Hello,

We sell ELISA test kits to small hospital and veterinary laboratories, and want to supply a benchtop microplate washer with them. It should suck the wells of a 96-well plate dry and refill them, strip by strip. We expect 1,500 a year and aim to buy at about 900 euros each.

Plates follow ANSI/SLAS 1 to 4: 127.76 x 85.48 x 14.35 mm, wells at 9 mm pitch, 0.15 kg filled. Some users wash strips of eight, others of twelve, and must change over without tools. We need 50 to 350 microlitres a well, no more than 5 left after suction, and one suck-and-fill pass over a plate within 60 seconds. One filling of wash liquid must give eight plates five washes of 300 microlitres. Users also keep a second liquid at hand.

Everything, including liquids and hoses, must fit a bench space 650 mm wide and 650 deep, and open under a shelf at 400 mm. One person carries it, so 12.5 kg at most with the containers empty. It runs on 230 V, 50 Hz, rated 75 W, through an ordinary IEC mains lead, and reports over RS-232.

Salt buffer and dilute bleach get spilled, and laboratories stand at 15 to 35 °C. A leak must not reach the mains. A trapped finger must never feel more than 100 N. EN 61010-1 applies.

As an instrument maker you told us that your moulds are plain open-and-shut tools without moving cores, and that two people do final assembly with hand tools. Please design within that.

Regards,
Purchasing, diagnostic kits

The designer's answer:

**Where the liquids stand**

The bench space settles the layout first. Eight plates at five washes of 300 µl need 8 x 5 x 96 x 0.3 ml = 1.15 L, and the waste needs as much again. With a trap ahead of the pump and a bottle for the second liquid, that makes four bottles. In a two-by-two block beside a 448 mm body they would need 448 + 2 x 118 = 684 mm, too wide. In one row behind the body, the whole set is 580 mm deep. The price is that the user reaches over the instrument to change a bottle.

The wash bottle is under pressure and the waste bottle under vacuum, so I make them round. At 0.5 bar the wall of a 114 mm bottle, 3.2 mm thick, sees 0.05 x 55.4 / 3.2 = 0.9 MPa. The flat side of a square one would see about 0.3 x 0.05 x (114 / 3.2)² = 19 MPa, too much for HDPE over years. They are blow moulded, with an arch pressed into the base. It keeps the seam there, the weakest spot, under 4 MPa; a long pressure test at 35 °C must confirm that.

**Moving the plate, not the needles**

Either the head travels over the plate or the plate travels under the head. A travelling head would drag the lift's motor and its leads along. I move the plate sideways and let the head only rise and fall. Neither drive then carries the other, and only two soft hoses flex.

Laid crosswise under the eight-way head, the plate's twelfth strip lies 134 mm from the start, so the carrier can travel 152 mm to the left, with 2 mm to spare on the right. A Tr8 x 2 screw would have to turn at 3,000 rpm for 100 mm/s. A toothed belt on a 20-tooth pulley gives 40 mm a turn and needs 150 rpm. I allow 10 N for friction and acceleration. The 0.4 N m motor, run at 1.0 of its 1.2 A, holds 0.33 N m / 6.4 mm = 52 N, and I count on 25 N. A full step is 0.2 mm, while a suction needle has about 1.4 mm to the well's wall. Steps are counted from a light barrier; an encoder would cost money and add little.

The slide runs on three ball bushings and two 8 mm hardened rods with a free span of 206 mm. With 20 N at mid-span one rod sags 0.09 mm. The rods' end blocks are also the hard stops.

The carrier is milled from PVC, which stands both buffer and bleach. Its two crossed pockets take the plate either way round, and two of four leaf springs press it home. Spills run into a trough that the needles empty. A tongue passes through a slot in the bay wall, whose sill lies 11 mm above the deck, so liquid stays outside. The front edge rides on a polyethylene-tipped screw in a groove.

**A lift that may meet a finger**

For the lift the screw wins. Its slope is 2 / (π x 7) = 0.09, below the thread's friction, so the head stays up without power and needs no brake. It needs about 5 N. At the full 1.2 A it could press with some 200 N. At 0.4 A the motor gives 0.087 N m, and 2π x 0.087 / 0.002 x 0.26 efficiency = 71 N, but thread friction as low as 0.1 would make that 126 N. I therefore hold it to 0.25 A, which gives 44 N as a rule and 126 x 0.25 / 0.4 = 79 N at most.

That force can meet a finger at the arm's front end, 213 mm ahead of the screw: 79 x 0.213 = 17 N m on the guide. One MGN12H block on a short rail is rated at 36 N m. The arm is a 2 x 20 mm blade of hard-rolled stainless 316, the only thing that passes the wall's upright slot. Upward load gives it about 80 MPa. A 20 N sideways tug while changing heads gives about 260 MPa at the first screw hole, which would bend annealed stainless.

The head is not screwed on. It hangs by its own weight on two flanged studs, in slots open below. If the needles miss the wells they stand on the rims, and the head rises 11 mm while the arm goes on. The plate feels only about 0.5 N. It also means that a head lifts off by hand, and the spare twelve-way head lies on the deck. Both heads are milled from PVC, which takes glue well; their long cross bores would need moving cores in a mould.

**Air, liquid and mains**

One double-headed diaphragm pump does both jobs, which the price calls for. Its pressure side drives wash liquid out of the bottle through a solenoid valve, and the valve's open time sets the dose. Its vacuum side draws through the waste bottle, then the empty trap and a water-repellent filter. No liquid passes the pump. A relief valve holds the vacuum at 0.3 bar; I estimate that the bottles buckle near 0.8.

A steel partition separates pump, valve and hoses from boards and mains. Its skirt hangs through a slot in the chassis, so a leak drips onto the bench. Leads cross it in a grommet. The supply, rear panel and chassis are earthed through the mains inlet.

**Housing and chassis**

A folded steel housing would have seams where buffer collects. At 1,500 a year moulds are worth their cost, so tray and shell are ABS V0 and the cover is clear polycarbonate. The bay opens upward with 1.2° of draft. The carrier's slot is open above in the tray and the arm's slot open below in the shell, so neither needs a moving core. Pivot holes and hose ports are drilled in jigs.

The chassis is flat 2 mm galvanised steel. At 3 mm it would weigh 1.3 kg more and use up the mass limit. Brackets are laser cut and bent. Rod blocks, slides and lift plates are milled aluminium, because they hold bores and dowels.

**Assembly and service**

The tray is screwed to the chassis first. Each drive is built on its own bracket, then set on two dowels in the chassis, one in a hole and one in a slot. Pump, valve, supply, boards, rear panel and partition follow. The carrier is pinned and screwed to its slide. The shell then closes the housing, with display, keypad and cover already in it, and takes four screws from below. Plate, heads and bottles are put in place last. Screws and nuts take hand tools; the time two people need is still to be measured. The shell's hoses are long enough to be pulled off with the shell raised by a hand's width.

**Check against the brief**

- Bench space: met within 650 mm, 583 mm wide over the float switch's lead and 580 mm deep, or 598 mm while the cover swings.
- Shelf: met by the cover, to be tested with the wash and waste bottles. The cover's tab swings highest, to 354 mm. The 231 mm dip tube can't be drawn straight up in the 400 - 272 = 128 mm over the neck, but it is soft silicone and can follow the tipped cap out in a bend. Clear of the neck, the cap, its barb and the bent hose take 40 + 14 + 23 = 77 mm. The waste cap carries a stiff float switch, 86 mm from its tip to the cap's top, and takes 86 + 14 + 23 = 123 mm. Whether a hand can do both there must be tried.
- Mass: not shown yet. I estimate 10 kg plus 1.35 kg of empty bottles, 11.35 kg against 12.5 kg, which is too close to trust; to be weighed.
- Plates and strips of eight or twelve: met. The 128.3 x 86 mm pockets take the largest standard plate, 128.26 x 85.98 mm, so they may only be milled larger. Heads and their hoses change by hand.
- Eight plates on one filling: met. The bottle holds 1.7 L at the top mark, about 1.6 L of it usable, against 1.15 L. The marks are 0.42 L apart, not a round half litre.
- Second liquid: met, by a fourth bottle with a plain cap. Changing over means swapping caps by hand. The wash bottle would then still hold pressure and could spray the user, so its air port on the rear panel has a 0.5 mm bleed hole. When the pump stops, the 2 L of air in an empty bottle at 0.5 bar lose 1 L through it, at 2.3 L/min falling to none: 1 / (2.3 / 2) = 0.9 minutes. The display must ask the user to wait a minute, which has yet to be programmed. Whether the pump holds its pressure against the bleed must be tested with the dose.
- Pass in 60 s: to be tested. Motion takes 12 x 2 x 16.5 / 20 + 2 x 134 / 100 = 22 s, which leaves 3 s a strip for suction and filling.
- Dose: to be tested.
- 5 µl residue: to be tested, and at risk. Tips that stop 0.4 mm above the bottom would spare its coating, but a flat film of that height is 34 mm² x 0.4 = 14 µl. They are taught to 0.1 mm, which leaves 34 x 0.1 = 3.4 µl; whether coating and uneven plates allow that has to be tested.
- 100 N on a finger: to be tested. I calculate at most 79 N at the lift, with its current set to 0.25 A, and at most 52 N at the carrier.
- 230 V, 75 W: to be tested. Pump, valve and electronics take 29 + 4 + 2.5 W, which leaves 39.5 W for motors and losses.
- IEC lead and RS-232: connections met, by a C14 inlet and a D-sub 9 socket on the rear panel; the reports must still be tested.
- Spills at 15 to 35 °C: to be tested. Bleach left to dry attacks acetal and hard stainless 301. The carrier is therefore PVC like the heads, its screw in the groove is tipped with polyethylene, and arm and springs are hard-rolled 316. That resists bleach better but can still pit, so bleach must be wiped off. The head's studs are 303 and the carrier's screws in the bay are A2; both pit sooner, and must become 316 and A4.
- Leaks and EN 61010-1: to be tested, also with a burst head hose, as the arm's slot opens toward the boards. The cover has no switch; I rely on low force and the STOP key, which stops both drives, pump and valve. The lift's screw would still hold a finger fast, so STOP cuts its drive at once, and the controller raises the lift when the key is let go. A risk assessment must decide before release whether the cover needs a switch after all.
- Price: not costed; parts, moulds and labour must be priced against 900 euros. One pump, open-loop motors and plain moulds serve it.

One more weak spot is the carrier's tongue, 18 x 6 mm. Pressed with 10 N at a side edge it twists and lets that edge down about 1.7 mm, close to the 2 mm gap above the deck. The tongue has to be made thicker.

design.py (build123d, millimetres) builds the pieces and their assembly, and ends with product, the parts list, where each made piece names the folder of its shop programs. Its other words: bodies: what moves as one, the first standing still; joins: how the copies of a body hold; joints: a tree, each at 0 in the pose drawn; lifts_off: kept on by its weight, or free to be pulled out; stops: copies that meet at the end of a range; couples: gears, screws, belts and cables; cables: drawn only; order: each copy with the way it comes from, and how far; show: about six seconds of the product at work; comes_out: pulls right out; prop: only held or worked on; in_place: wound, tied or threaded where it sits; yearly: how many are made in a year; spec: the ratings, loads, sizes and flows of such a product; lead: screwed in along its way; drives: what moves each axis; tools: tool points with their payload; unit: two parts of one bought reducer or screw; tolerances: datums, sizes and fits that matter, by piece. Part 1 of 4:

FILE: design.py
"""ELISA microplate washer: a carrier steps a 96-well plate under a needle head, which sucks the wells dry and fills them."""
import functools
from math import atan2, cos, degrees, radians, sin, tan

from build123d import *


# ---- Housing. x = 0 is its middle, y = 0 its front face, z = 0 the bench.
WIDTH, DEPTH, CORNER_R, EDGE_R = 448, 382, 6, 2.5
WALL, DRAFT, BOSS_DRAFT = 3, 1.2, 0.6
SKIRT_Z, DECK_Z, RIM_Z, SEAM_Z = 3, 28, 30, 53
SEAM_GAP, LAP_Z, LAP_PLAY = 0.6, 55.5, 0.2
PILLAR_Y, PILLAR_LEAN, PILLAR_FOOT_R, PILLAR_TOP_R = 118, 10, 22, 14
SIDE_TOP = [(110, 129), (200, 130), (390, 121.5)]  # y, z of the crowned top
BAY_X, BAY_Y, BAY_R = 191, 153.5, 30
DECK_X, DECK_FRONT, DECK_BACK, DECK_R = 220.3, 3.2, 116.3, 18
RIM_LEAD, DECK_RIB_H = 1, 1.5  # the rim's inner face slopes, and leads the cover in; low ribs stand inside the cover's edge
FRONT_RIB_X, FRONT_RIB_Y, SIDE_RIB_X, SIDE_RIB_YS = 198, 10.6, 214.4, (28, 96)
GROOVE_Y, GROOVE_L, GROOVE_W, GROOVE_DEPTH = 24.5, 228, 11, 1.5
X_SLOT_L, X_SLOT_Z = 182, 39
Z_SLOT_X, Z_SLOT_W, Z_SLOT_TOP = 18, 11, 110
BAY_PORTS, BAY_PORT_Z = (-152, -131), 62.5  # wash liquid, suction
POCKET_X, POCKET_Z = (196, 217), 112.5
PIVOT_Y, PIVOT_Z, PIVOT_D, PIVOT_L = 211, 122, 4, 34
POCKET_BACK = 226  # its edge stops the open cover
BUFFER_AT, BUFFER_D, BUFFER_H = (207, 160), 8, 3
RAISED_PLAN, RAISED_Z, RAISED_BEVEL = [(194, 140), (190.5, 265), (173, 360)], 130, 35
HUMP_ROWS = [(135, 145, 1), (195, 143, 1.05), (250, 139.3, 1), (310, 132.3, 0.6), (376, 123.3, 0.02)]  # y, z at the sides, share of the hump
HUMP = [(-212, -0.3), (-90, 7), (-10, 21), (60, 23.7), (129, 21), (162, 5.5), (212, -1)]  # x, rise
SLOPE, SLOPE_Y, SLOPE_Z = 19, 158, 131
PANEL = Plane((0, SLOPE_Y, SLOPE_Z), x_dir=(1, 0, 0), z_dir=(0, -sin(radians(SLOPE)), cos(radians(SLOPE))))
REAR_NOTCH_W, REAR_NOTCH_TOP = 350, 107
BOSS_D, SMALL_BOSS_D = 9, 7.5
DECK_BOSSES = [(s * 205, 16) for s in (-1, 1)]
MIDDLE_BOSSES = [(0, 41), (0, 135)]  # prop the deck under a hand
LUG_BOSSES = [(s * 207, y) for s in (-1, 1) for y in (172, 347)]
TRAY_SCREWS = DECK_BOSSES + MIDDLE_BOSSES + LUG_BOSSES
TOWERS = [(s * 207, y) for s in (-1, 1) for y in (144, 364)]
LUG_X, LUG_Z, LUG_SPANS = 197, 49, [(132, 181), (338, 378)]
TOWER_D, TOWER_Z = 15, 95
RIB_T, RIB_H, RIBS_X, RIBS_Y = 1.6, 9, (-130, 0, 130), (50, 85)

# ---- Cover
COVER_FOOT_X, COVER_DRAFT, COVER_BEND_R, COVER_EDGE_R = 219.3, 2.4, 6, 3.5
COVER_FRONT = [(5.9, DECK_Z), (10.6, 82), (22, 130.5)]  # its edge swings 1.7 clear of the rim
COVER_CROWN = (105, 135.5)
COVER_CREASE, COVER_RISE = [(168, 36), (192.5, 160)], 1.5  # x, y: between these two lines the top rises toward the raised panel
COVER_BACK, COVER_BACK_R, COVER_GAP = 154, 15, 0.7
ARM_R, ARM_PLAY, ARM_CHANNEL_Y = 7.5, 0.4, 172
ARM_TOP = PIVOT_Z + 9
TAB_W, TAB_TIP_W, TAB_Y, TAB_Z = 46, 32, -2.5, 30.6
COVER_OPEN = 115

# ---- Keypad and display, in the plane of the panel
KEYPAD_AT, KEYPAD_SIZE, KEYPAD_R, KEYPAD_SINK, KEYPAD_BEVEL = (58.5, 49.5), (119, 66), 0.8, 0.6, 1.5
WINDOW_AT, WINDOW_SIZE = (48.3, 56), (82, 30)
KEY, KEY_R, KEY_PITCH, KEY_CORNER = 14, 1.5, 18, (104.3, 29)
KEYS = [(KEY_CORNER[0] - KEY_PITCH * k, KEY_CORNER[1]) for k in range(6)] + [(KEY_CORNER[0], KEY_CORNER[1] + KEY_PITCH * k) for k in (1, 2)]
KEY_BOARD_T, KEY_SPACER_T, OVERLAY_T, KEY_PAD_T = 0.8, 1.5, 0.3, 0.3  # the spacer is as high as the switches, so the pads stand 0.3 clear of them
EMBOSS_H, EMBOSS_DRAFT, KEY_PLAY = 0.6, 30, 0.4
RECESS = KEYPAD_SINK + OVERLAY_T + KEY_SPACER_T + KEY_BOARD_T
KEY_LEDGE, KEY_PLUG_AT = 3, (105.5, 75.6)
LCD_BOARD, LCD_BEZEL, LCD_HOLES = (100, 60, 1.6), (90, 40, 6), (93, 53)  # 192 x 64 module
LCD_DEPTH = RECESS + 0.8 + LCD_BEZEL[2]  # of its board under the panel
DISPLAY_TABS = [(167, 121), (263, 145.5)]  # y, z
DISPLAY_BOSSES = [(WINDOW_AT[0] + s * 48, y, z) for s in (-1, 1) for y, z in DISPLAY_TABS]

# ---- Bottles
BOTTLE_D, BOTTLE_WALL, BOTTLE_HEEL_R = 114, 3.2, 12
SHOULDER, SHOULDER_R, NECK_Z, NECK_D, NECK_TOP = (207, 227), 18, 231, 55, 272
PUSH_UP, PUSH_UP_R = (60, 16), 8  # across, high: it keeps the base's seam under 4 MPa at 0.5 bar; an arch from front to back, not a dome
MOUTH_D, THREAD_D, THREAD_Z, THREAD_PITCH, THREAD_TURNS = 57, 60, 243, 5, 2
THREAD_CREST, THREAD_ANGLE, THREAD_PLAY = 1.3, 60, 0.1
MARKS_Z = [64 + 46 * k for k in range(4)]
BOTTLES = [(-148 + 118 * k, 520) for k in range(4)]  # waste, buffer, wash, rinse
CAP_H, CAP_D, CAP_TOP_D, CAP_BAND, CAP_T, CAP_RIBS, CAP_DIMPLE = 40, 66, 63, 20, 3, 18, (8, 0.5)
CAP_BORE, CAP_THREAD_D, CAP_BEAD_D = 60.2, 58.7, 57.5  # thread and bead are low enough to strip off the core
GASKET_T, GASKET_D, SQUEEZE = 2, (58.6, 49), 0.85  # it snaps in behind the bead
CAP_Z = NECK_TOP + GASKET_T * SQUEEZE + CAP_T - CAP_H
PORT_R = 13.5
WASTE_PORTS = {"sensor": 140, "air": 235, "inlet": 35}  # degrees round the cap
CAP_PORTS, CAP_TURNS = (180, 0), (0, 20, -12, 0)
DIP_D, DIP_L, DROP_L, AIR_FILTER = (6, 3.4), 231, 50, (18, 40)

# ---- Standard sizes
CLEAR = {2.5: 2.9, 3: 3.4, 4: 4.5, 5: 5.5}
PITCH = {2.5: 0.45, 3: 0.5, 4: 0.7, 5: 0.8, 8: 1.25}
INSERT_M3, INSERT_M4, STANDOFF_D, STANDOFF_L, DOWEL, SHORT_DOWEL = (3, 5), (4, 8), 4.2, 8, (3, 10), (3, 6)
DOWEL_SEAT, DOWEL_SLIP, DOWEL_DRILL, REAM_RUNOUT = DOWEL[0] - 0.02, DOWEL[0] + 0.02, DOWEL[0] - 0.2, 0.6
CLINCH = {3: (4.2, 6.3, 1.5), 4: (5.4, 7.9, 2)}  # hole, body, height
MOTOR, MOTOR_HOLES, MOTOR_PILOT, MOTOR_SHAFT = 42.3, 31, 22, 5  # NEMA 17
ROD_D, BUSH_D, BUSH_L, BUSH_CHAMFER = 8, 15, 24, 0.6  # LM8UU on h6 shafting, in an H7 bore
BUSH_SHELL, BUSH_BORE = BUSH_D - 0.01, ROD_D + 0.03
RAIL, RAIL_PITCH, RAIL_THREAD = (12, 8, 80), 25, 5.5  # MGN12 rail, tapped M4 from behind
RUNNER, RUNNER_H, RUNNER_HOLES, RUNNER_THREAD = (27, 10, 45.4), 13, 20, 3.5  # MGN12H block: 36 N m of static pitching moment
NUT_BODY, NUT_FLANGE, NUT_PCD, LEAD = (10.2, 11.5), (22, 3.5), 16, 2  # Tr8 x 2
PULLEY_TEETH, BELT_PITCH, PULLEY_D, BELT_W, BELT_T = 20, 2, 12.2, 6, 1.4
BARB_HOLE, BARB_D, BARB_L, BARB_BORE, BARB_THREAD, BARB_FLANGE, HOSE_D = 8.2, 4.4, 10, 2.4, 10, 3, 6
BAY_WASHER = (15, 8.4, 1)
BARRIER_HOLES, BARRIER_FOOT, BARRIER_SLOT = 19, 2.5, 5
PLATE, PLATE_H, WELL_PITCH, WELL_D, WELL_DEPTH = (85.48, 127.76), 14.35, 9, 6.6, 10.9  # ANSI/SLAS 1 to 4

# ---- Carrier, at its right-hand end
ROW_Y = 81  # the middle of the plate and of the head
CARRIER_X, CARRIER_SIZE, CARRIER_Z, CARRIER_R = 78, (166, 137), (30, 46), 5
SEAT, SEAT_Z, SEAT_R, SEAT_LEAD = (86, 128.3), 42, 1.5, 1.5  # takes the largest plate of ANSI/SLAS 1, with corners down to R1.58
UPRIGHT_X, ACROSS_X, FINGER_GAP = 30, 27.4, 70  # the left ends of the two seats; the gap in the front wall
BASIN_SIZE, BASIN_Z, GUTTER_W, GUTTER_Z = (114, 70), 39.5, 8, 38.5  # spills run into the trough, which the needles empty
TROUGH_X, TROUGH_L, TROUGH_Z = (0.5, 14.5), 112, 35.5
SPRING_GAPS, SPRING_W, SPRING_T, SPRING_R = (112, 60), 7, 0.15, 0.8  # the outer pair presses an upright plate, the inner pair one laid across
SPRING_REACH, SPRING_GIVE, SPRING_SEAT_W, SPRING_HEEL = 8, 0.6, 9, 3
TONGUE_W, TONGUE_Z, TONGUE_HEAD, TONGUE_SCREWS, TONGUE_DOWELS = 18, 40, (42, 16), 13, 31
SKID, SKID_TIP = (5, 12), (3.5, 2)  # a set screw that levels the seat
SKID_LOCK, SKID_LOCK_Z = (3, 8), 36
CARRIER_RANGE = (-152, 2)

# ---- Wash heads, from their left face and underside
HEAD_AT, HEAD_W, HEAD_H, HEAD_END, HEAD_EDGE = (1, ROW_Y, 80), 15, 24, {8: 10.5, 12: 9}, 0.4
SUCTION = {"x": 7.5, "tube": (1.4, 1.0), "out": 18, "held": 4.2, "throat": 1.0, "bore": (8.5, 7), "barb": 18}
DISPENSE = {"x": 5.1, "tube": (1.1, 0.6), "out": 7, "held": 10.3, "throat": 0.9, "bore": (6.2, 13.3), "barb": -18}
HEAD_BORE, PLUG_L, NEEDLE_GLUE, NEEDLE_LEAD, THROAT_L = 4.2, 4, 0.05, 0.3, 1.6
SUCTION_PLAY = 0.4  # a suction needle ends short of its shoulder, and a height jig levels the tips while the glue sets
SUCTION_L = SUCTION["out"] + SUCTION["held"] - SUCTION_PLAY
HANGER_GAP, HANGER_Z, HANGER_SEAT, HANGER_TIP = 72, 19, 3, 1.5
HANGER, HANGER_FLANGE, HANGER_EDGE, HANGER_PRESS = (4, 1.7), (7.5, 1), 0.25, 0.03
T_SLOT_WS, T_SLOT_LIP, T_SLOT_ROOM = (4.2, 4.8), 1.5, (8, 1.4)  # the front slot sets the head's place along the row
ARM_X, ARM_Y, ARM_Z = HEAD_AT[0] + HEAD_W, (36, 214), (84, 104)
SPARE_AT, SPARE_TURN = (-183, 75.5), -8.5
LIFT_RANGE = (-26, 4)

# ---- Chassis and drives
SHEET, BEND_R, FLOOR = 2, 2, 9
DECKED = FLOOR + SHEET  # the top of a bracket's foot
CHASSIS = (439, 373)
TRAY_SLOT = (6.5, CLEAR[4])
DOWEL_SLOT = (4, DOWEL[0] + 0.15)  # each drive stands on one dowel in a reamed hole and one in a slot
FEET, FOOT_D = [(s * 185, y) for s in (-1, 1) for y in (60, 348)], 20
X_AXIS_Y, X_ROD_GAP, X_ROD_Z = 183, 24, 28
SLIDE_L, SLIDE_W, SLIDE_Z, LEDGE_Y, LEDGE_Z = 52, 44, 17, 219, 31
BUSH_ROWS, BUSH_FLOAT, BUSH_SHOULDER_D, KEEPER_ZS, KEEPER_RELIEF = (2, 1), 0.1, 11, (21.5, 30), (6.5, 3)  # bushings on the front and the rear rod
BLOCK_T, BLOCK_TOP, BLOCK_SEAT, BLOCK_SCREWS, BLOCK_DOWELS = 14, 37, 9, 30, 12
BLOCK_FACES = (CARRIER_X + CARRIER_RANGE[0] - SLIDE_L / 2, CARRIER_X + CARRIER_RANGE[1] + SLIDE_L / 2)
X_ROD_L = BLOCK_FACES[1] - BLOCK_FACES[0] + 2 * BLOCK_SEAT - 0.8
BELT_Y, BELT_Z, IDLER_X, X_MOTOR_X, X_MOTOR_L = 212, TONGUE_Z - BELT_T - PULLEY_D / 2, -125, 145, 40
X_BRACKET_X, X_BRACKET_Y, X_WALL_Y, X_WALL_TOP = (-140, 170), 160.5, 222, (46, 68)
X_BRACKET_SCREWS, X_BRACKET_DOWELS = ([(x, y) for x in (-130, 161) for y in ys] for ys in ((168, 191), (179.5,)))
CLAMP_Y, CLAMP_SCREWS, BELT_SQUEEZE, X_BARRIER = 204.5, 16, 0.3, (116, 51)
LIFT_AT, LIFT_SLIDE_W, LIFT_SLIDE_Y, LIFT_SLIDE_Z, LIFT_LIP, NUT_SEAT = (23, 249), 40, 239, (78, 115), 2, 10.6
NOSE_W, NOSE_Y, NOSE_Z, ARM_SCREWS, ARM_DOWELS, ARM_FIX_Z = 10, 162, (83, 112), (178, 198), (168, 208), 94
LIFT_PLATE, LIFT_PLATE_Y, FOOT_FIXING, CAP_FIXING, Z_MOTOR_L = (62, 8), (229, 274), (48, 16), (52, 38), 34  # fixing: the gaps of screws and dowels
LIFT_FOOT_Z, LIFT_CAP_Z = LIFT_SLIDE_Z[0] + LIFT_RANGE[0] - LIFT_PLATE[1], LIFT_SLIDE_Z[1] + LIFT_RANGE[1]
RAIL_Z, RUNNER_Z = LIFT_FOOT_Z + LIFT_PLATE[1], 101  # the rail stands on the foot; the middle of its block
LIFT_BRACKET_W, LIFT_WEB_Y, LIFT_FOOT_W, LIFT_TOP = 76, 301, 20, RAIL_Z + RAIL[2]
LIFT_BRACKET_SCREWS = [(LIFT_AT[0] + s * (LIFT_BRACKET_W / 2 + 9), y) for s in (-1, 1) for y in (285.5, 295.5)]
LIFT_BRACKET_DOWELS = [(LIFT_AT[0] + s * (LIFT_BRACKET_W / 2 + 16), 290.5) for s in (-1, 1)]
POSTS, POST_L = [(s * 26, -15.5) for s in (-1, 1)], LIFT_FOOT_Z - FLOOR  # from the lead screw's axis
LIFT_FLAG_SCREWS, LIFT_FLAG_Z = (207, 221), 105
PUMP_AT, PUMP_HEADS, PUMP_MOUNTS, MOUNT = (-115, 294), 90, (116, 68), (15, 12)
PORT_Z, REAR_PORTS, EXHAUST_AT = 90, {"vacuum": -160, "wash": -127, "waste": -103, "air": -70}, (-164, 68)
VALVE_AT, VALVE_BODY, VALVE_SCREWS = (REAR_PORTS["wash"], 239), (25, 25, 15), 16
VALVE_BRACKET_SCREWS = [(-153, VALVE_AT[1] + s * 6) for s in (-1, 1)]
PARTITION_X, PARTITION_T, PARTITION_SKIRT, PARTITION_TABS, PARTITION_TAB_W = -42, 1, (251, 336), [(226, 249), (338, 356)], 18  # its wet face; spans in y
PARTITION_TOP, PARTITION_SILL = [(160, 124), (224, 146), (262, 144), (373, 116)], 56  # y, z: it follows the shell, and bridges the carrier's drive
PARTITION_SCREWS = [(PARTITION_X - 11, sum(tab) / 2) for tab in PARTITION_TABS]
GROMMET_AT, GROMMET = (360, 45), (16, 11, 20, 2)  # y, z; hole, bore, lips, their thickness
DRAINS, DRAIN_SIZE = [(-105, 239), (-150, 350), (-100, 350)], (40, 4)  # under the valve and the rear unions
REAR_Y, REAR_W, REAR_TOP, REAR_SCREWS = 373.5, 370, 111, [(x, 364.5) for x in (-165, -55, 70, 165)]
INLET_AT, INLET_CUT, INLET_SCREWS = (138, 81), (47, 27.4), 40  # IEC 60320 C14 with fuse and switch
EARTH_AT, CHASSIS_EARTH, TAG_T, NUT_M4 = (92, 72), (71, 340), 0.8, (4, 7, 3.2)
SERIAL_AT, SERIAL_CUT, SERIAL_SCREWS, LEVEL_AT, LEVEL_HOLE = (55, 82), (19.2, 11), 25, (-143, 68), 12.2  # D-sub 9, GX12
VENTS, VENT_SIZE = [(-35 + 9 * k, 80) for k in range(7)], (4, 34)
SUPPLY_AT, SUPPLY_SIZE, SUPPLY_SCREWS = (192, 274), (30, 99, 97), 74
CLIPS, CLIP_Z, CLIP_EYE = (-90, -10, 75), 32, 5.3
PARTITION_CLIP, LIFT_CLIP_XS, LIFT_CLIP_Z = (290, 114), (LIFT_AT[0] - 17, LIFT_AT[0] + 17), 95
BOARD_T, BOARD_Z = 1.6, FLOOR - SHEET + STANDOFF_L
DRIVER_AT, DRIVER_SIZE, DRIVER_HOLES = (126, 312), (92, 72), (84, 64)
DRIVER_PLUGS = {"supply": (36, 14), "carrier": (20, -30), "lift": (-12, -30), "pump": (14, 29), "valve": (-10, 29), "link": (-38, 4)}
MAIN_AT, MAIN_SIZE, MAIN_HOLES = (12, 330), (100, 54), (92, 46)
MAIN_PLUGS = {"link": (43, 0), "display": (-2, -20), "keys": (29, -21), "carrier": (-34, -21), "lift": (-44, -9), "level": (-33, 21.5), "serial": (32, 21.5)}


# ======== Sketches and features that many pieces share
UP = (Align.CENTER, Align.CENTER, Align.MIN)
CUT = Mode.SUBTRACT


def rounded(corners):
    """A polygon from (u, v) or (u, v, corner radius)."""
    with BuildSketch() as sketch:
        Polygon(*[c[:2] for c in corners], align=None)
        for u, v, r in (c for c in corners if len(c) > 2):
            fillet(sketch.vertices().sort_by_distance((u, v, 0))[0], r)
    face = sketch.face()
    return face if face.normal_at().Z > 0 else -face


def span(u0, u1, v0, v1, r=0):
    """A rectangle between two u and two v."""
    return rounded([(u, v, r) if r else (u, v) for u, v in ((u0, v0), (u1, v0), (u1, v1), (u0, v1))])


def pad(face, plane, start, end, taper=0, mode=Mode.ADD):
    """Extrudes a face, sketched on a plane, between two heights over that plane."""
    with BuildSketch(plane.offset(start), mode=Mode.PRIVATE) as sketch:
        add(face)
    return extrude(sketch.sketch, amount=end - start, taper=taper, mode=mode)


def rod(d, start, end, draft=0, mode=Mode.ADD):
    """A round boss or hole along the local z, d across at start."""
    length = abs(end - start)
    with Locations(Location((0, 0, start), (0 if end > start else 180, 0, 0))):
        if draft:
            Cone(d / 2, d / 2 + length * tan(radians(draft)), length, align=UP, mode=mode)
        else:
            Cylinder(d / 2, length, align=UP, mode=mode)


def block(x0, x1, y0, y1, z0, z1, mode=Mode.ADD):
    with Locations(((x0 + x1) / 2, (y0 + y1) / 2, (z0 + z1) / 2)):
        Box(abs(x1 - x0), abs(y1 - y0), abs(z1 - z0), mode=mode)


def spin(profile, mode=Mode.ADD):
    """Revolves (radius, z) or (radius, z, corner radius) about z."""
    with BuildSketch(Plane.XZ, mode=Mode.PRIVATE) as sketch:
        add(rounded(profile))
    return revolve(sketch.sketch, Axis.Z, mode=mode)


def toward(point, way):
    """A place whose z runs along a way such as "-y"."""
    turn = {"+z": (0, 0, 0), "-z": (180, 0, 0), "+x": (0, 90, 0), "-x": (0, -90, 0), "+y": (-90, 0, 0), "-y": (90, 0, 0)}
    return Location(point, turn[way])


def grid(centre, size):
    return [(centre[0] + i * size[0] / 2, centre[1] + j * size[1] / 2) for i in (-1, 1) for j in (-1, 1)]


def centred(centre, size, r=0, grow=0):
    (u, v), (a, b) = centre, (size[0] / 2 + grow, size[1] / 2 + grow)
    return span(u - a, u + a, v - b, v + b, r)


def strip(path, t=SHEET, r=BEND_R):
    """The section of a bent sheet: path is one face, and the metal lies to its left."""
    ways = [(Vector(b) - Vector(a)).normalized() for a, b in zip(path, path[1:])]
    near, far = [], []
    for point, a, b in zip(path, [ways[0], *ways], [*ways, ways[-1]]):
        shift = Vector(-a.Y - b.Y, a.X + b.X) * t / (1 + a.dot(b))
        radii = [(), ()] if a is b else [(r + t,), (r,)] if a.cross(b).Z > 0 else [(r,), (r + t,)]
        near.append((*point, *radii[0]))
        far.append((point[0] + shift.X, point[1] + shift.Y, *radii[1]))
    return rounded(near + far[::-1])


def slot(centre, length, width, angle=0):
    with BuildSketch() as sketch:
        with Locations(centre):
            SlotOverall(length, width, rotation=angle)
    return sketch.face()


def pair(middle, gap):
    return middle - gap / 2, middle + gap / 2


def polar(r, angle):
    return r * cos(radians(angle)), r * sin(radians(angle))


def drilled(d, depth):
    """A blind hole down the local z, ending in the drill's point."""
    rod(d, 0, -depth, mode=CUT)
    with Locations(Location((0, 0, -depth), (180, 0, 0))):
        Cone(d / 2, 0, d / 2 * tan(radians(20)), align=UP, mode=CUT)


def tapped(d, depth):
    """A blind thread down the local z; the core hole runs on for four pitches."""
    drilled(d - PITCH[d], depth + 4 * PITCH[d])
    rod(d, 0, -depth, mode=CUT)


def lead_in(d, c=0.4):
    """The chamfer at a hole's mouth."""
    with Locations((0, 0, -c)):
        Cone(d / 2, d / 2 + c, c, align=UP, mode=CUT)


def dowel_seat(depth):
    """Reamed as deep as the dowel goes, which stops on the step to the drilled end."""
    drilled(DOWEL_DRILL, depth + REAM_RUNOUT)
    rod(DOWEL_SEAT, 0, -depth, mode=CUT)
    lead_in(DOWEL_SEAT, 0.3)


def hexagon(af, start, end, mode=Mode.ADD):
    with BuildSketch(Plane.XY.offset(start), mode=Mode.PRIVATE) as sketch:
        RegularPolygon(af / 2, 6, major_radius=False)
    extrude(sketch.sketch, amount=end - start, mode=mode)


def barb(start, way=1):
    """A nipple for 3 mm hose along the local z."""
    rod(BARB_D - 0.8, start, start + way * BARB_L / 2)
    with Locations(Location((0, 0, start + way * BARB_L / 2), (0 if way > 0 else 180, 0, 0))):
        Cone(BARB_D / 2, BARB_D / 2 - 0.6, BARB_L / 2, align=UP)


# ======== The housing's skin, from which base and shell are cut
def pillar_y(z, inset=0):
    return PILLAR_Y + (z - SEAM_Z) * tan(radians(PILLAR_LEAN)) + inset / cos(radians(PILLAR_LEAN))


def side_profile(inset):
    """Low in front, up the leaning pillar, then crowned to the rear."""
    floor = DECK_Z - WALL if inset == WALL else RIM_Z - inset
    with BuildSketch() as sketch:
        with BuildLine():
            crown = ThreePointArc(*[(y, z - inset) for y, z in SIDE_TOP])
            Polyline(crown @ 1, ((crown @ 1).X, -5), ((crown @ 0).X, -5), crown @ 0)
        make_face()
        add(rounded([(0, floor), (pillar_y(floor, inset), floor), (pillar_y(140, inset), 140), (0, 140)]), mode=CUT)
        add(span(-5, SIDE_TOP[0][0] + 1, -5, floor))
        fillet(sketch.vertices().sort_by_distance((pillar_y(floor, inset), floor, 0))[0], PILLAR_FOOT_R - inset / 2)
        fillet(sketch.vertices().sort_by_distance((pillar_y(130, inset), 130, 0))[0], PILLAR_TOP_R - inset)
    return sketch.face()


@functools.cache
def walls(inset):
    """The drafted outer wall, taken in by inset."""
    with BuildPart() as body:
        pad(span(inset - WIDTH / 2, WIDTH / 2 - inset, inset, DEPTH - inset, CORNER_R - inset * 0.7), Plane.XY, SKIRT_Z, 140, DRAFT)
    return body.part


@functools.cache
def bay(inset):
    """The recess between the pillars; it opens upward."""
    top = 180
    out = inset + (top - SEAM_Z) * tan(radians(DRAFT))
    with BuildPart() as body:
        pad(span(-BAY_X - out, BAY_X + out, 20, BAY_Y + out, BAY_R + out), Plane.XY, top, DECK_Z - inset, DRAFT)
    return body.part


@functools.cache
def lower_body(inset):
    with BuildPart() as body:
        add(walls(inset))
        pad(side_profile(inset), Plane.YZ, -WIDTH, WIDTH, mode=Mode.INTERSECT)
        if not inset:
            outside = [f for f in body.faces() if f.bounding_box().size.X > WIDTH - 20 and f.normal_at().Z > 0.1]
            fillet(Shell(outside).edges().filter_by(lambda e: sum(e in f.edges() for f in outside) == 1), EDGE_R)
    return body.part


@functools.cache
def raised_panel(inset):
    """The bevelled top: a hump behind the display, cut in front by the panel's slope."""
    low, high = 112, 170
    with BuildPart() as body:
        for y, z, share in HUMP_ROWS:
            with BuildSketch(Plane.XZ.offset(-y)):
                points = [(x, z + rise * share - inset * 1.05) for x, rise in HUMP]
                with BuildLine():
                    for k in (0, 2, 4):
                        Spline(*points[k:k + 3])
                    Polyline(points[-1], (HUMP[-1][0], low - 5), (HUMP[0][0], low - 5), points[0])
                make_face()
        loft()
        for z in (low, high):
            grow = (RAISED_Z - z) * tan(radians(RAISED_BEVEL)) - inset / cos(radians(RAISED_BEVEL))
            side = [(x + grow, y) for x, y in RAISED_PLAN[:2]] + [(RAISED_PLAN[2][0] + grow * 0.8, RAISED_PLAN[2][1] + grow)]
            with BuildSketch(Plane.XY.offset(z)):
                with BuildLine():
                    right, left = ThreePointArc(*side), ThreePointArc(*[(-x, y) for x, y in side])
                    Line(right @ 0, left @ 0)
                    Line(right @ 1, left @ 1)
                make_face()
        loft(ruled=True, mode=Mode.INTERSECT)
        split(bisect_by=PANEL.offset(-inset), keep=Keep.BOTTOM)
    return body.part


def hinge_pockets(inset):
    """One pocket at each top corner for an arm of the cover."""
    x0, x1 = POCKET_X[0] - inset, POCKET_X[1] + (10 if inset else 0)
    with BuildPart() as body:
        for side in (-1, 1):
            plan = span(*sorted((side * (x0 - 0.3), side * (x1 + 0.3))), PILLAR_Y - 10, POCKET_BACK + inset + 0.2, 1 + inset)
            pad(plan, Plane.XY, 150, POCKET_Z - inset, BOSS_DRAFT)
    return body.part


@functools.cache
def base_skin(inset):
    """The base as one solid: its outside, or with inset = WALL the room in it."""
    with BuildPart() as body:
        add(lower_body(inset))
        add(bay(inset), mode=CUT)
        if not inset:
            with BuildPart(mode=CUT):  # the deck lies under the rim
                pad(rounded([(DECK_FRONT + RIM_LEAD, DECK_Z), (DECK_BACK, DECK_Z, DECK_R), (DECK_BACK + 0.4, SEAM_Z), (DECK_FRONT - RIM_LEAD, SEAM_Z), (DECK_FRONT - RIM_LEAD, 2 * RIM_Z - DECK_Z)]), Plane.YZ, -WIDTH, WIDTH)
                pad(span(-DECK_X - 0.4, DECK_X + 0.4, DECK_FRONT - 0.6, BAY_Y, 3), Plane.XY, SEAM_Z, DECK_Z - 1, 1, Mode.INTERSECT)
    return body.part


@functools.cache
def shell_skin(inset):
    """The shell as one solid: its outside, or with inset = WALL the room in it."""
    with BuildPart() as body:
        add(lower_body(inset))
        add(raised_panel(inset))
        add(bay(inset), mode=CUT)
        add(hinge_pockets(inset), mode=CUT)
    return body.part


def between(body, z0, z1):
    with BuildPart() as slab:
        add(body)
        block(-WIDTH, WIDTH, -50, DEPTH + 50, z0, z1, Mode.INTERSECT)
    return slab.part


def insert_boss(d, insert, foot, root, cored):
    """A boss that hangs from root down to foot, bored for a brass insert and cored on to that height."""
    bore, length = insert[0] + 1, insert[1]
    rod(d, foot, root, BOSS_DRAFT)
    rod(bore, foot, foot + length, mode=CUT)
    rod(bore - 0.2, foot + length, cored, -0.7, CUT)


def rib(x0, y0, x1, y1, root, tip):
    """A drafted rib between two heights."""
    pad(span(x0 - RIB_T / 2, x1 + RIB_T / 2, y0 - RIB_T / 2, y1 + RIB_T / 2), Plane.XY, root, tip, 0.5)


@functools.cache
def base_lugs():
    """Ledges inside the side walls, with the towers on which the shell stands."""
    with BuildPart() as lugs:
        for side in (-1, 1):
            for y0, y1 in LUG_SPANS:
                pad(span(*sorted((side * LUG_X, side * (WIDTH / 2 - WALL))), y0, y1, 3), Plane.XY, LUG_Z, LUG_Z + WALL)
        with Locations(*TOWERS):
            rod(TOWER_D + 1.5, LUG_Z + WALL, TOWER_Z, -1)
    return lugs.part


@functools.cache
def base_inside():
    """What hangs under the deck and the ledges."""
    under = DECK_Z - WALL
    with BuildPart() as inside:
        pad(centred((0, GROOVE_Y), (GROOVE_L, GROOVE_W), 8, WALL), Plane.XY, under + 1, under - GROOVE_DEPTH, 1)
        for x in RIBS_X:
            rib(x, 2.5, x, BAY_Y, under + 1, under - RIB_H)
        for y in RIBS_Y:
            rib(1.5 + RIB_T / 2 - WIDTH / 2, y, WIDTH / 2 - 1.5 - RIB_T / 2, y, under + 1, under - RIB_H + 1)
        with Locations(*DECK_BOSSES, *MIDDLE_BOSSES):
            insert_boss(BOSS_D, INSERT_M4, FLOOR, under + 1, under)
        with Locations(*LUG_BOSSES):
            insert_boss(BOSS_D, INSERT_M4, FLOOR, LUG_Z + 1, LUG_Z)
        for x, y in DECK_BOSSES + LUG_BOSSES:
            x0, x1 = sorted((x + x / abs(x) * (BOSS_D / 2 - 0.3), x / abs(x) * (WIDTH / 2 - WALL + 0.3)))
            rib(x0, y, x1, y, LUG_Z + 1 if y > BAY_Y else under + 1, FLOOR + 6 if y < BAY_Y else LUG_Z - 22)
    return inside.part


def tower_hollows():
    with BuildPart() as hollows:
        with Locations(*TOWERS):
            rod(TOWER_D - 4, LUG_Z, TOWER_Z - WALL, -1)
    return hollows.part


def base_windows():
    """The carrier's slot, the skid's groove and the screw holes of the towers."""
    with BuildPart() as windows:
        pad(rounded([(-X_SLOT_L / 2, X_SLOT_Z), (X_SLOT_L / 2, X_SLOT_Z), (X_SLOT_L / 2 + 0.4, 60), (-X_SLOT_L / 2 - 0.4, 60)]), Plane.XZ, 1 - BAY_Y, -BAY_Y - 5)
        pad(slot((0, GROOVE_Y), GROOVE_L, GROOVE_W), Plane.XY, DECK_Z - GROOVE_DEPTH, DECK_Z)
        with Locations(*TOWERS):
            rod(CLEAR[4], TOWER_Z - WALL, TOWER_Z)
    return windows.part


def make_base_tray():
    with BuildPart() as tray:
        add(between(base_skin(0), 0, SEAM_Z - SEAM_GAP / 2))
        add(between(base_skin((WALL + LAP_PLAY) / 2), SEAM_Z - 1, LAP_Z))
        add(base_skin(WALL), mode=CUT)
        add(base_lugs())
        add(tower_hollows(), mode=CUT)
        add(base_inside())
        add(base_windows(), mode=CUT)
        rib(-FRONT_RIB_X, FRONT_RIB_Y, FRONT_RIB_X, FRONT_RIB_Y, DECK_Z - 1, DECK_Z + DECK_RIB_H)
        for x in (-SIDE_RIB_X, SIDE_RIB_X):
            rib(x, SIDE_RIB_YS[0], x, SIDE_RIB_YS[1], DECK_Z - 1, DECK_Z + DECK_RIB_H)
    return tray.part


def upright(face, depth, top=4):
    """A face of the panel's plane, drawn straight up from that depth, as the mould opens."""
    return Solid.extrude(PANEL.offset(-depth) * face, (0, 0, (depth + top) / cos(radians(SLOPE))))


@functools.cache
def shell_inside():
    """The floor of the keypad's recess and the screw bosses."""
    with BuildPart() as inside:
        pad(centred(KEYPAD_AT, KEYPAD_SIZE, 5, 4), PANEL, 1 - WALL, -WALL - RECESS, 25)
        for x, y in TOWERS:
            ceiling = POCKET_Z - WALL if y < BAY_Y else SIDE_TOP[-1][1] - 1
            with Locations((x, y)):
                insert_boss(BOSS_D, INSERT_M4, TOWER_Z, ceiling + 1, ceiling - 1)
        for x, y, z in DISPLAY_BOSSES:
            ceiling = SLOPE_Z + (y - SLOPE_Y) * tan(radians(SLOPE)) - WALL if y < PIVOT_Y else z + 10
            with Locations((x, y)):
                insert_boss(SMALL_BOSS_D, INSERT_M3, z, ceiling + 1.5, ceiling - 1.5)
    return inside.part


def shell_windows():
    """The keypad's recess with its bevelled border, and openings for the display and the keypad's plug."""
    with BuildPart() as windows:
        shift = RECESS * tan(radians(SLOPE))
        ledge = RECESS - KEY_BOARD_T
        lean = (ledge - KEYPAD_SINK) * tan(radians(SLOPE))
        add(upright(centred((KEYPAD_AT[0], KEYPAD_AT[1] - lean / 2), (KEYPAD_SIZE[0], KEYPAD_SIZE[1] + lean), KEYPAD_R, 0.25), ledge))
        for rise, grow in ((-KEYPAD_SINK, 0.1), (KEYPAD_SINK, 2 * KEYPAD_BEVEL)):
            with BuildSketch(PANEL.offset(rise)):
                add(centred(KEYPAD_AT, KEYPAD_SIZE, KEYPAD_R + grow, grow))
        loft()
        add(upright(centred((KEYPAD_AT[0], KEYPAD_AT[1] - shift / 2), (KEYPAD_SIZE[0], KEYPAD_SIZE[1] + shift), KEYPAD_R, 0.25 - KEY_LEDGE), RECESS))
        add(upright(centred((WINDOW_AT[0], WINDOW_AT[1] - 0.6), (LCD_BEZEL[0], LCD_BEZEL[1] + 1.2), 1, 0.7), RECESS + WALL, -1))
        add(upright(centred((KEY_PLUG_AT[0], KEY_PLUG_AT[1] - 0.6), (16, 6.4), 1), RECESS + WALL, -1))
    return windows.part


def shell_notches():
    """The slot for the head's arm and the opening for the rear panel; both are open below."""
    with BuildPart() as notches:
        for x, width, top, y0, y1, r in ((Z_SLOT_X, Z_SLOT_W, Z_SLOT_TOP, BAY_Y - 2, BAY_Y + 6, 1.5), (0, REAR_NOTCH_W, REAR_NOTCH_TOP, DEPTH - 7, DEPTH + 1, 5)):
            a, b = width / 2 + 0.3, width / 2 - 0.3
            pad(rounded([(x - a, SEAM_Z - 1), (x + a, SEAM_Z - 1), (x + b, top, r), (x - b, top, r)]), Plane.XZ, -y0, -y1)
    return notches.part


@functools.cache
def moulded_shell():
    with BuildPart() as shell:
        add(between(shell_skin(0), SEAM_Z + SEAM_GAP / 2, 200))
        add(between(base_skin((WALL - LAP_PLAY) / 2), SEAM_Z, LAP_Z), mode=CUT)
        add(shell_skin(WALL), mode=CUT)
        add(shell_inside())
        add(shell_windows(), mode=CUT)
        add(shell_notches(), mode=CUT)
    return shell.part


PIVOT_HOLE = (POCKET_X[0] - WALL - 1.4, POCKET_X[1] + 1.8)  # the drill's point stays well under the outer skin
PIVOT_X, PIVOT_CHAMFER = PIVOT_HOLE[1] - PIVOT_L, 0.4
PIVOT_KNURL = (POCKET_X[0] - WALL - PIVOT_X, POCKET_X[0] - PIVOT_X)


def make_shell():
    with BuildPart() as shell:
        add(moulded_shell())
        with Locations(toward((0, PIVOT_Y, PIVOT_Z), "+x"), toward((0, PIVOT_Y, PIVOT_Z), "-x")):
            rod(PIVOT_D - 0.05, *PIVOT_HOLE, mode=CUT)
        with Locations(*[toward((x, BAY_Y, BAY_PORT_Z), "+y") for x in BAY_PORTS]):
            rod(BARB_HOLE, -1, WALL + 2, mode=CUT)
    return shell.part


def make_pivot_pin():
    """Knurled where it sits in the pocket's inner wall; its tail stands out inside, for pliers."""
    with BuildPart() as pin:
        rod(PIVOT_D, 0, PIVOT_L)
        chamfer(pin.edges().filter_by(GeomType.CIRCLE), PIVOT_CHAMFER)
    return pin.part


# ======== Cover
def cover_rise(inset):
    """The middle of the top: it grows out of the crown in front, and steps down to the cheeks along two creases."""
    (x0, y0), (x1, y1) = COVER_CREASE
    crown = ThreePointArc(COVER_FRONT[2], COVER_CROWN, (PIVOT_Y + ARM_R + 2, ARM_TOP - 0.7), mode=Mode.PRIVATE)
    points = [(p.X, p.Y + COVER_RISE * (p.X - y0 - 4) / (y1 - y0) - inset) for p in (crown @ t for t in (0.04, 0.4, 0.75))]
    with BuildPart() as rise:
        with BuildSketch(Plane.YZ):
            with BuildLine():
                ThreePointArc(*points)
                Polyline(points[2], (points[2][0], ARM_TOP - 5), (points[0][0], ARM_TOP - 5), points[0])
            make_face()
        extrude(amount=WIDTH, both=True)
        grow = (COVER_CROWN[1] - ARM_TOP + 5) * tan(radians(RAISED_BEVEL)) - inset * 1.2
        pad(rounded([(-x0 - grow, y0 - 8), (x0 + grow, y0 - 8), (x1 + grow, y1 + 8), (-x1 - grow, y1 + 8)]), Plane.XY, ARM_TOP - 5, 140, RAISED_BEVEL, Mode.INTERSECT)
    return rise.part


@functools.cache
def cover_body(inset):
    """The hood as one solid before its cheeks are trimmed, or with inset = WALL the room under it."""
    front = [(y + inset * 1.02, z - inset * 0.1 * k) for k, (y, z) in enumerate(COVER_FRONT)]
    bend, back = (front[2][0] - inset * 0.22, COVER_FRONT[2][1] - inset), PIVOT_Y + ARM_R + 2
    foot_x, lean = COVER_FOOT_X - inset, 120 * tan(radians(COVER_DRAFT))
    with BuildPart() as body:
        with BuildSketch(Plane.YZ) as profile:
            with BuildLine():
                ThreePointArc(front[0], front[1], bend)
                ThreePointArc(bend, (COVER_CROWN[0], COVER_CROWN[1] - inset), (back, ARM_TOP - 0.7 - inset))
                Polyline((back, ARM_TOP - 0.7 - inset), (back, DECK_Z), front[0])
            make_face()
            fillet(profile.vertices().sort_by_distance((*bend, 0))[0], COVER_BEND_R - inset)
        extrude(amount=WIDTH, both=True)
        pad(rounded([(-foot_x, DECK_Z), (foot_x, DECK_Z), (foot_x - lean, DECK_Z + 120), (lean - foot_x, DECK_Z + 120)]), Plane.XZ, 10, -300, mode=Mode.INTERSECT)
        sides = body.faces().filter_by(lambda f: abs(f.normal_at().X) > 0.9)
        fillet([e for f in sides for e in f.edges() if e.geom_type != GeomType.LINE], COVER_EDGE_R - inset)
        add(cover_rise(inset))
    return body.part


def cover_outline():
    """What is left of the hood seen from the side: the cheeks follow the pillars, and the arms end round their pivots."""
    low, sill = PIVOT_Z - ARM_R, RIM_Z + COVER_GAP
    with BuildSketch() as sketch:
        add(rounded([(-10, DECK_Z - 5), (pillar_y(RIM_Z) - 22, DECK_Z - 5), (pillar_y(RIM_Z) - 22, sill), (pillar_y(sill, -COVER_GAP), sill, PILLAR_FOOT_R - COVER_GAP),
                     (pillar_y(low, -COVER_GAP), low, 1), (PIVOT_Y + ARM_R, low, ARM_R), (PIVOT_Y + ARM_R - 0.2, ARM_TOP + 0.5, ARM_R), (PIVOT_Y - 10, ARM_TOP + 2.5), (PIVOT_Y - 60, 150), (-10, 150)]))
    return sketch.face()


@functools.cache
def cover_arms():
    """The arms as solid bars, and a rib in front of each that lands on the buffer."""
    with BuildPart() as arms:
        for side in (-1, 1):
            pad(span(*sorted((side * (POCKET_X[0] + ARM_PLAY), side * WIDTH)), ARM_CHANNEL_Y - WALL, 300), Plane.XY, 140, PIVOT_Z - ARM_R - 1, 0.6)
            rib(side * BUFFER_AT[0], BUFFER_AT[1] - 4, side * BUFFER_AT[0], ARM_CHANNEL_Y - WALL, 140, POCKET_Z + BUFFER_H)
    return arms.part


@functools.cache
def cover_windows():
    """The channels in the arms, open above."""
    with BuildPart() as windows:
        for side in (-1, 1):
            plan = span(*sorted((side * (POCKET_X[0] + ARM_PLAY + 3.2), side * 211.4)), ARM_CHANNEL_Y, PIVOT_Y + ARM_R - WALL + 0.3, 1.5)
            pad(plan, Plane.XY, 140, PIVOT_Z - ARM_R + WALL, 1)
    return windows.part


def cover_back():
    """What is cut from the hood between the arms, round the raised panel."""
    x = POCKET_X[0] + ARM_PLAY
    with BuildPart() as back:
        pad(span(-x, x, COVER_BACK, 300, COVER_BACK_R), Plane.XY, 120, 150)
    return back.part


def cover_tab():
    with BuildPart() as tab:
        inner = COVER_FRONT[0][0] + WALL - 0.5
        pad(rounded([(-TAB_W / 2, inner), (-TAB_W / 2, inner - 2), (-TAB_TIP_W / 2, TAB_Y, 3), (TAB_TIP_W / 2, TAB_Y, 3), (TAB_W / 2, inner - 2), (TAB_W / 2, inner)]), Plane.XY, TAB_Z, TAB_Z + WALL, 1)
    return tab.part


def cover_notch():
    with BuildPart() as notch:
        block(-TAB_W / 2, TAB_W / 2, -5, 12, DECK_Z - 1, TAB_Z)
    return notch.part


@functools.cache
def cover_room():
    with BuildPart() as room:
        add(cover_body(WALL))
        add(cover_arms(), mode=CUT)
    return room.part


@functools.cache
def moulded_cover():
    with BuildPart() as cover:
        add(cover_body(0))
        add(cover_room(), mode=CUT)
        pad(cover_outline(), Plane.YZ, -WIDTH, WIDTH, mode=Mode.INTERSECT)
        add(cover_back(), mode=CUT)
        add(cover_windows(), mode=CUT)
        add(cover_notch(), mode=CUT)
        add(cover_tab())
    return cover.part


def make_cover():
    with BuildPart() as cover:
        add(moulded_cover())
        with Locations(toward((0, PIVOT_Y, PIVOT_Z), "+x"), toward((0, PIVOT_Y, PIVOT_Z), "-x")):
            rod(PIVOT_D + 0.2, POCKET_X[0] - 1, WIDTH / 2, mode=CUT)
    return cover.part


# ======== Keypad, in the panel's plane
def embosses(skin):
    """The raised keys of the film: their hollows, or with skin = OVERLAY_T their outsides."""
    grow = KEY_PLAY + skin * tan(radians(45 - EMBOSS_DRAFT / 2))
    with BuildPart() as keys:
        for key in KEYS:
            pad(centred(key, (KEY, KEY), KEY_R + grow, grow), Plane.XY, skin, skin + EMBOSS_H, EMBOSS_DRAFT)
    return keys.part


def make_overlay():
    """One closed film over keys and display, which can be wiped down."""
    with BuildPart() as overlay:
        pad(centred(KEYPAD_AT, KEYPAD_SIZE, KEYPAD_R), Plane.XY, 0, OVERLAY_T)
        add(embosses(OVERLAY_T))
        add(embosses(0), mode=CUT)
    return overlay.part


def make_display_window():
    """Backs the film over the display."""
    with BuildPart() as window:
        pad(centred(WINDOW_AT, WINDOW_SIZE, 1, -0.2), Plane.XY, 0, KEY_SPACER_T)
    return window.part


def make_key_spacer():
    """Carries the film everywhere but over the switches and the display."""
    with BuildPart() as spacer:
        with BuildSketch():
            add(centred(KEYPAD_AT, KEYPAD_SIZE, KEYPAD_R))
            add(centred(WINDOW_AT, WINDOW_SIZE, 1), mode=CUT)
            with Locations(*KEYS):
                RectangleRounded(KEY + 2 * KEY_PLAY, KEY + 2 * KEY_PLAY, KEY_R + KEY_PLAY, mode=CUT)
        extrude(amount=KEY_SPACER_T)
    return spacer.part


def make_key_pad():
    """Fills a raised key, and passes the finger's push to the switch."""
    with BuildPart() as key:
        pad(centred((0, 0), (KEY, KEY), KEY_R), Plane.XY, 0, KEY_PAD_T)
    return key.part


def make_key_board():
    with BuildPart() as board:
        with BuildSketch():
            add(centred(KEYPAD_AT, KEYPAD_SIZE, 1.5, -KEY_LEDGE))
            add(centred(WINDOW_AT, WINDOW_SIZE, 1), mode=CUT)
        extrude(amount=KEY_BOARD_T)
    return board.part


DISPLAY_SEAT = PANEL.offset(-LCD_DEPTH - LCD_BOARD[2] - STANDOFF_L + SHEET)  # the bracket's upper face


def make_display_bracket():
    (front, low), (back, high) = DISPLAY_TABS
    knee = [DISPLAY_SEAT.origin.Y + (z - DISPLAY_SEAT.origin.Z) / tan(radians(SLOPE)) for z in (low, high)]
    with BuildPart() as bracket:
        pad(strip([(back + 7, high), (knee[1], high), (knee[0], low), (front - 7, low)]), Plane.YZ, -50, 150)
        pad(span(*pair(WINDOW_AT[0], 110), front - 6.5, back + 6.5, 3), Plane.XY, 100, 160, mode=Mode.INTERSECT)
        pad(centred(WINDOW_AT, (76, 44), 4), DISPLAY_SEAT, 1, -3, mode=CUT)
        with Locations(*[DISPLAY_SEAT.location * Pos(*p) for p in grid(WINDOW_AT, LCD_HOLES)]):
            rod(STANDOFF_D, 1, -3, mode=CUT)
        with Locations(*DISPLAY_BOSSES):
            rod(CLEAR[3] + 0.2, 1, -3, mode=CUT)
    return bracket.part


# ======== Carrier
SEAT_UPRIGHT = (UPRIGHT_X, UPRIGHT_X + SEAT[0], *pair(ROW_Y, SEAT[1]))
SEAT_ACROSS = (ACROSS_X, ACROSS_X + SEAT[1], *pair(ROW_Y, SEAT[0]))
BASIN_AT = (ACROSS_X + SEAT[1] / 2, ROW_Y)
FINGER_ROOM = (*pair(UPRIGHT_X + SEAT[0] / 2, FINGER_GAP), ROW_Y - CARRIER_SIZE[1] / 2 - 10, SEAT_UPRIGHT[2] + 10)
GUTTER = (TROUGH_X[0] + 2, BASIN_AT[0] + BASIN_SIZE[0] / 2 - 2, *pair(ROW_Y, GUTTER_W))
SPRINGS = [(seat[1] - length + SPRING_GIVE - SPRING_REACH, y) for seat, length, gap in zip((SEAT_UPRIGHT, SEAT_ACROSS), PLATE, SPRING_GAPS) for y in pair(ROW_Y, gap)]


def carrier_outline():
    (x0, x1), (y0, y1) = pair(CARRIER_X, CARRIER_SIZE[0]), pair(ROW_Y, CARRIER_SIZE[1])
    (n0, n1), (h0, h1), (v0, v1) = pair(CARRIER_X, TONGUE_W), pair(CARRIER_X, TONGUE_HEAD[0]), pair(X_AXIS_Y, TONGUE_HEAD[1])
    return rounded([(x0, y0, CARRIER_R), (x1, y0, CARRIER_R), (x1, y1, CARRIER_R), (n1, y1, 4.5), (n1, v0, 4.5), (h1, v0, 3), (h1, v1, 3),
                    (h0, v1, 3), (h0, v0, 3), (n0, v0, 4.5), (n0, y1, 4.5), (x0, y1, CARRIER_R)])


def spring_seat(x, y):
    return span(x - SPRING_HEEL - 0.4, UPRIGHT_X + 5, *pair(y, SPRING_SEAT_W), 2.5)

def make_carrier():
    low, top = CARRIER_Z
    with BuildPart() as carrier:
        pad(carrier_outline(), Plane.XY, low, top)
        block(*pair(CARRIER_X, 80), ROW_Y + CARRIER_SIZE[1] / 2, 220, low, TONGUE_Z, CUT)  # under the tongue
        for seat in (span(*SEAT_UPRIGHT, SEAT_R), span(*SEAT_ACROSS, SEAT_R)):
            pad(seat, Plane.XY, SEAT_Z, top, mode=CUT)
            pad(seat, Plane.XY, top - SEAT_LEAD, top, -45, CUT)
        for room in (span(*FINGER_ROOM), *[spring_seat(*p) for p in SPRINGS]):
            pad(room, Plane.XY, SEAT_Z, top, mode=CUT)
        pad(centred(BASIN_AT, BASIN_SIZE, 9), Plane.XY, BASIN_Z, top, mode=CUT)  # catches spills
        pad(span(*GUTTER, 3.5), Plane.XY, GUTTER_Z, top, mode=CUT)
        pad(span(*TROUGH_X, *pair(ROW_Y, TROUGH_L), 4.5), Plane.XY, TROUGH_Z, top, mode=CUT)
        with Locations(*[(x, y, SEAT_Z) for x, y in SPRINGS]):
            tapped(2.5, 7)
        for gap, d in ((TONGUE_SCREWS, CLEAR[3]), (TONGUE_DOWELS, DOWEL[0] + 0.05)):
            with Locations(*[(x, X_AXIS_Y, top) for x in pair(CARRIER_X, gap)]):
                Hole(d / 2)
        with Locations((CARRIER_X, GROOVE_Y, top)):
            Hole(SKID[0] / 2)
        with Locations(toward((CARRIER_X, GROOVE_Y, SKID_LOCK_Z), "-y")):
            rod(SKID_LOCK[0], 0, CARRIER_SIZE[1] / 2 + GROOVE_Y - ROW_Y, mode=CUT)
    return carrier.part


def make_plate_spring():
    """A hairpin, drawn free: its sloping leg leads the plate in, gives way, and presses it with 2 N against the far side of its seat."""
    heel, post, peak, knee, lean = -SPRING_HEEL, 3.3, 9.4, 2.7, 35
    nose = post + (peak - knee) * tan(radians(lean))
    with BuildPart() as spring:
        pad(strip([(heel, 0), (post, 0), (post, peak), (nose, knee), (nose - 0.7, knee - 1.8)], SPRING_T, SPRING_R), Plane.XZ, -SPRING_W / 2, SPRING_W / 2)
        rod(CLEAR[2.5] - 0.2, -1, 1, mode=CUT)
    return spring.part


# ======== Wash heads
def needle_ys(ways):
    return [(k - (ways - 1) / 2) * WELL_PITCH for k in range(ways)]


def head_length(ways):
    return (ways - 1) * WELL_PITCH + 2 * HEAD_END[ways]


def t_slot(y, width, top):
    return slot((y, top - HEAD_H / 2 - 3), HEAD_H + 6, width, 90)


def wash_head(ways):
    """One bore drains the long needles and one feeds the short ones; each has a barb on the left and a plug at both ends.
    Two T-slots in the right face, open below, take the hangers: the head can rise by the 11 mm that a missed well pushes it up and stay on them."""
    half = head_length(ways) / 2
    with BuildPart() as head:
        block(0, HEAD_W, -half, half, 0, HEAD_H)
        chamfer(head.edges().group_by(Axis.Z)[-1] + head.edges().group_by(Axis.Z)[0], HEAD_EDGE)
        for row in (SUCTION, DISPENSE):
            x, z = row["bore"]
            with Locations(toward((x, 0, z), "+y"), toward((x, 0, z), "-y")):
                rod(HEAD_BORE, 0, half, mode=CUT)
                rod(5, half - PLUG_L - 1.2, half, mode=CUT)
            with Locations(toward((0, row["barb"], z), "-x")):
                drilled(HEAD_BORE, x)
                rod(5, 0, -4.6, mode=CUT)
            with Locations(*[toward((row["x"], y, 0), "-z") for y in needle_ys(ways)]):  # each needle is glued from the chamfer; the dispensing ones stop on the shoulder
                rod(row["tube"][0] + NEEDLE_GLUE, 0, -row["held"], mode=CUT)
                rod(row["throat"], 0, -row["held"] - THROAT_L, mode=CUT)
                lead_in(row["tube"][0] + NEEDLE_GLUE, NEEDLE_LEAD)
        lip = HEAD_W - T_SLOT_LIP
        for y, width in zip(pair(0, HANGER_GAP), T_SLOT_WS):
            pad(t_slot(y, width, HANGER_Z + HANGER[0] / 2), Plane.YZ, lip, HEAD_W, mode=CUT)
            pad(t_slot(y, T_SLOT_ROOM[0], HANGER_Z + T_SLOT_ROOM[0] / 2), Plane.YZ, lip - T_SLOT_ROOM[1], lip, mode=CUT)
    return head.part


def make_head_8_way():
    return wash_head(8)


def make_head_12_way():
    return wash_head(12)


def tube(outside, bore, length):
    with BuildPart() as piece:
        with BuildSketch():
            Circle(outside / 2)
            Circle(bore / 2, mode=CUT)
        extrude(amount=length)
    return piece.part


def make_suction_needle():
    return tube(*SUCTION["tube"], SUCTION_L)


def make_dispensing_needle():
    return tube(*DISPENSE["tube"], DISPENSE["out"] + DISPENSE["held"])


HANGER_YS, HANGER_L = pair(ROW_Y, HANGER_GAP), HANGER[1] + HANGER_FLANGE[1]


def make_hanger():
    """A flanged stud, pressed into the arm up to its shoulder at z = 0. The pointed tip leads it in, and gives a head turned round nothing to hang on."""
    spigot, shank, flange, edge = (HANGER_SEAT + HANGER_PRESS) / 2, HANGER[0] / 2, HANGER_FLANGE[0] / 2, HANGER_EDGE
    with BuildPart() as hanger:
        spin([(0, -HANGER_L), (flange - edge, -HANGER_L), (flange, edge - HANGER_L), (flange, -HANGER[1] - edge), (flange - edge, -HANGER[1]), (shank, -HANGER[1]), (shank, 0),
              (spigot, 0), (spigot, SHEET), (spigot - HANGER_TIP / 2, SHEET + HANGER_TIP), (0, SHEET + HANGER_TIP)])
    return hanger.part


def make_head_arm():
    """The holes for hangers and dowels are reamed in one jig, so the row of needles lies level."""
    with BuildPart() as arm:
        with BuildSketch(Plane.YZ):
            add(span(*ARM_Y, *ARM_Z, 2))
            for ys, z, d in ((HANGER_YS, HEAD_AT[2] + HANGER_Z, HANGER_SEAT), (ARM_SCREWS, ARM_FIX_Z, CLEAR[3]), (ARM_DOWELS, ARM_FIX_Z, DOWEL_SLIP)):
                with Locations(*[(y, z) for y in ys]):
                    Circle(d / 2, mode=CUT)
        extrude(amount=SHEET)
    return arm.part


# ======== Chassis
BLOCK_XS = (BLOCK_FACES[0] - BLOCK_T / 2, BLOCK_FACES[1] + BLOCK_T / 2)
BLOCK_SCREW_SPOTS = [(x, y) for x in BLOCK_XS for y in pair(X_AXIS_Y, BLOCK_SCREWS)]
BLOCK_DOWEL_SPOTS = [(x, y) for x in BLOCK_XS for y in pair(X_AXIS_Y, BLOCK_DOWELS)]
SUPPLY_SPOTS = [(SUPPLY_AT[0], y) for y in pair(SUPPLY_AT[1], SUPPLY_SCREWS)]
STANDOFF_SPOTS = grid(DRIVER_AT, DRIVER_HOLES) + grid(MAIN_AT, MAIN_HOLES)
POST_SPOTS = [(LIFT_AT[0] + x, LIFT_AT[1] + y) for x, y in POSTS]
TRANSIT_SPOTS = [(x, PUMP_AT[1]) for x in pair(PUMP_AT[0], PUMP_HEADS)]  # two screws hold the pump down in its carton only
BRACKET_SCREWS = X_BRACKET_SCREWS + LIFT_BRACKET_SCREWS + VALVE_BRACKET_SCREWS + PARTITION_SCREWS
BRACKET_DOWELS = X_BRACKET_DOWELS + LIFT_BRACKET_DOWELS  # they set the two drives square to each other
CHASSIS_NUTS = BRACKET_SCREWS + grid(PUMP_AT, PUMP_MOUNTS)


def make_chassis():
    with BuildPart() as chassis:
        with BuildSketch(Plane.XY.offset(FLOOR - SHEET)):
            add(centred((0, DEPTH / 2), CHASSIS, 4))
            for spots, d in ((FEET + CHASSIS_NUTS, CLINCH[4][0]), (MIDDLE_BOSSES + REAR_SCREWS + POST_SPOTS + TRANSIT_SPOTS, CLEAR[4]), (TOWERS, 11), (BLOCK_SCREW_SPOTS, 9),
                             (SUPPLY_SPOTS, CLEAR[3]), (STANDOFF_SPOTS, STANDOFF_D), ([CHASSIS_EARTH], 4), (BRACKET_DOWELS, DOWEL_SEAT)):
                with Locations(*spots):
                    Circle(d / 2, mode=CUT)
            for x, y in DECK_BOSSES + LUG_BOSSES:  # the tray is fixed in its middle, and shrinks and grows along these slots
                add(slot((x, y), *TRAY_SLOT, degrees(atan2(y - MIDDLE_BOSSES[1][1], x))), mode=CUT)
            add(span(*pair(PARTITION_X + PARTITION_T / 2, DRAIN_SIZE[1]), PARTITION_SKIRT[0] - 1, PARTITION_SKIRT[1] + 1, 1), mode=CUT)  # a leak drips out along the partition
            with Locations(*DRAINS):
                SlotOverall(*DRAIN_SIZE, mode=CUT)
            with Locations((PUMP_AT[0], PUMP_AT[1]), DRIVER_AT):  # air inlets
                with GridLocations(10, 0, 6, 1):
                    SlotOverall(44, 4, rotation=90, mode=CUT)
        extrude(amount=SHEET)
    return chassis.part


INLET_SPOTS = [(INLET_AT[0], z) for z in pair(INLET_AT[1], INLET_SCREWS)]
SERIAL_SPOTS = [(x, SERIAL_AT[1]) for x in pair(SERIAL_AT[0], SERIAL_SCREWS)]
SERIAL_HOLE = 3.2
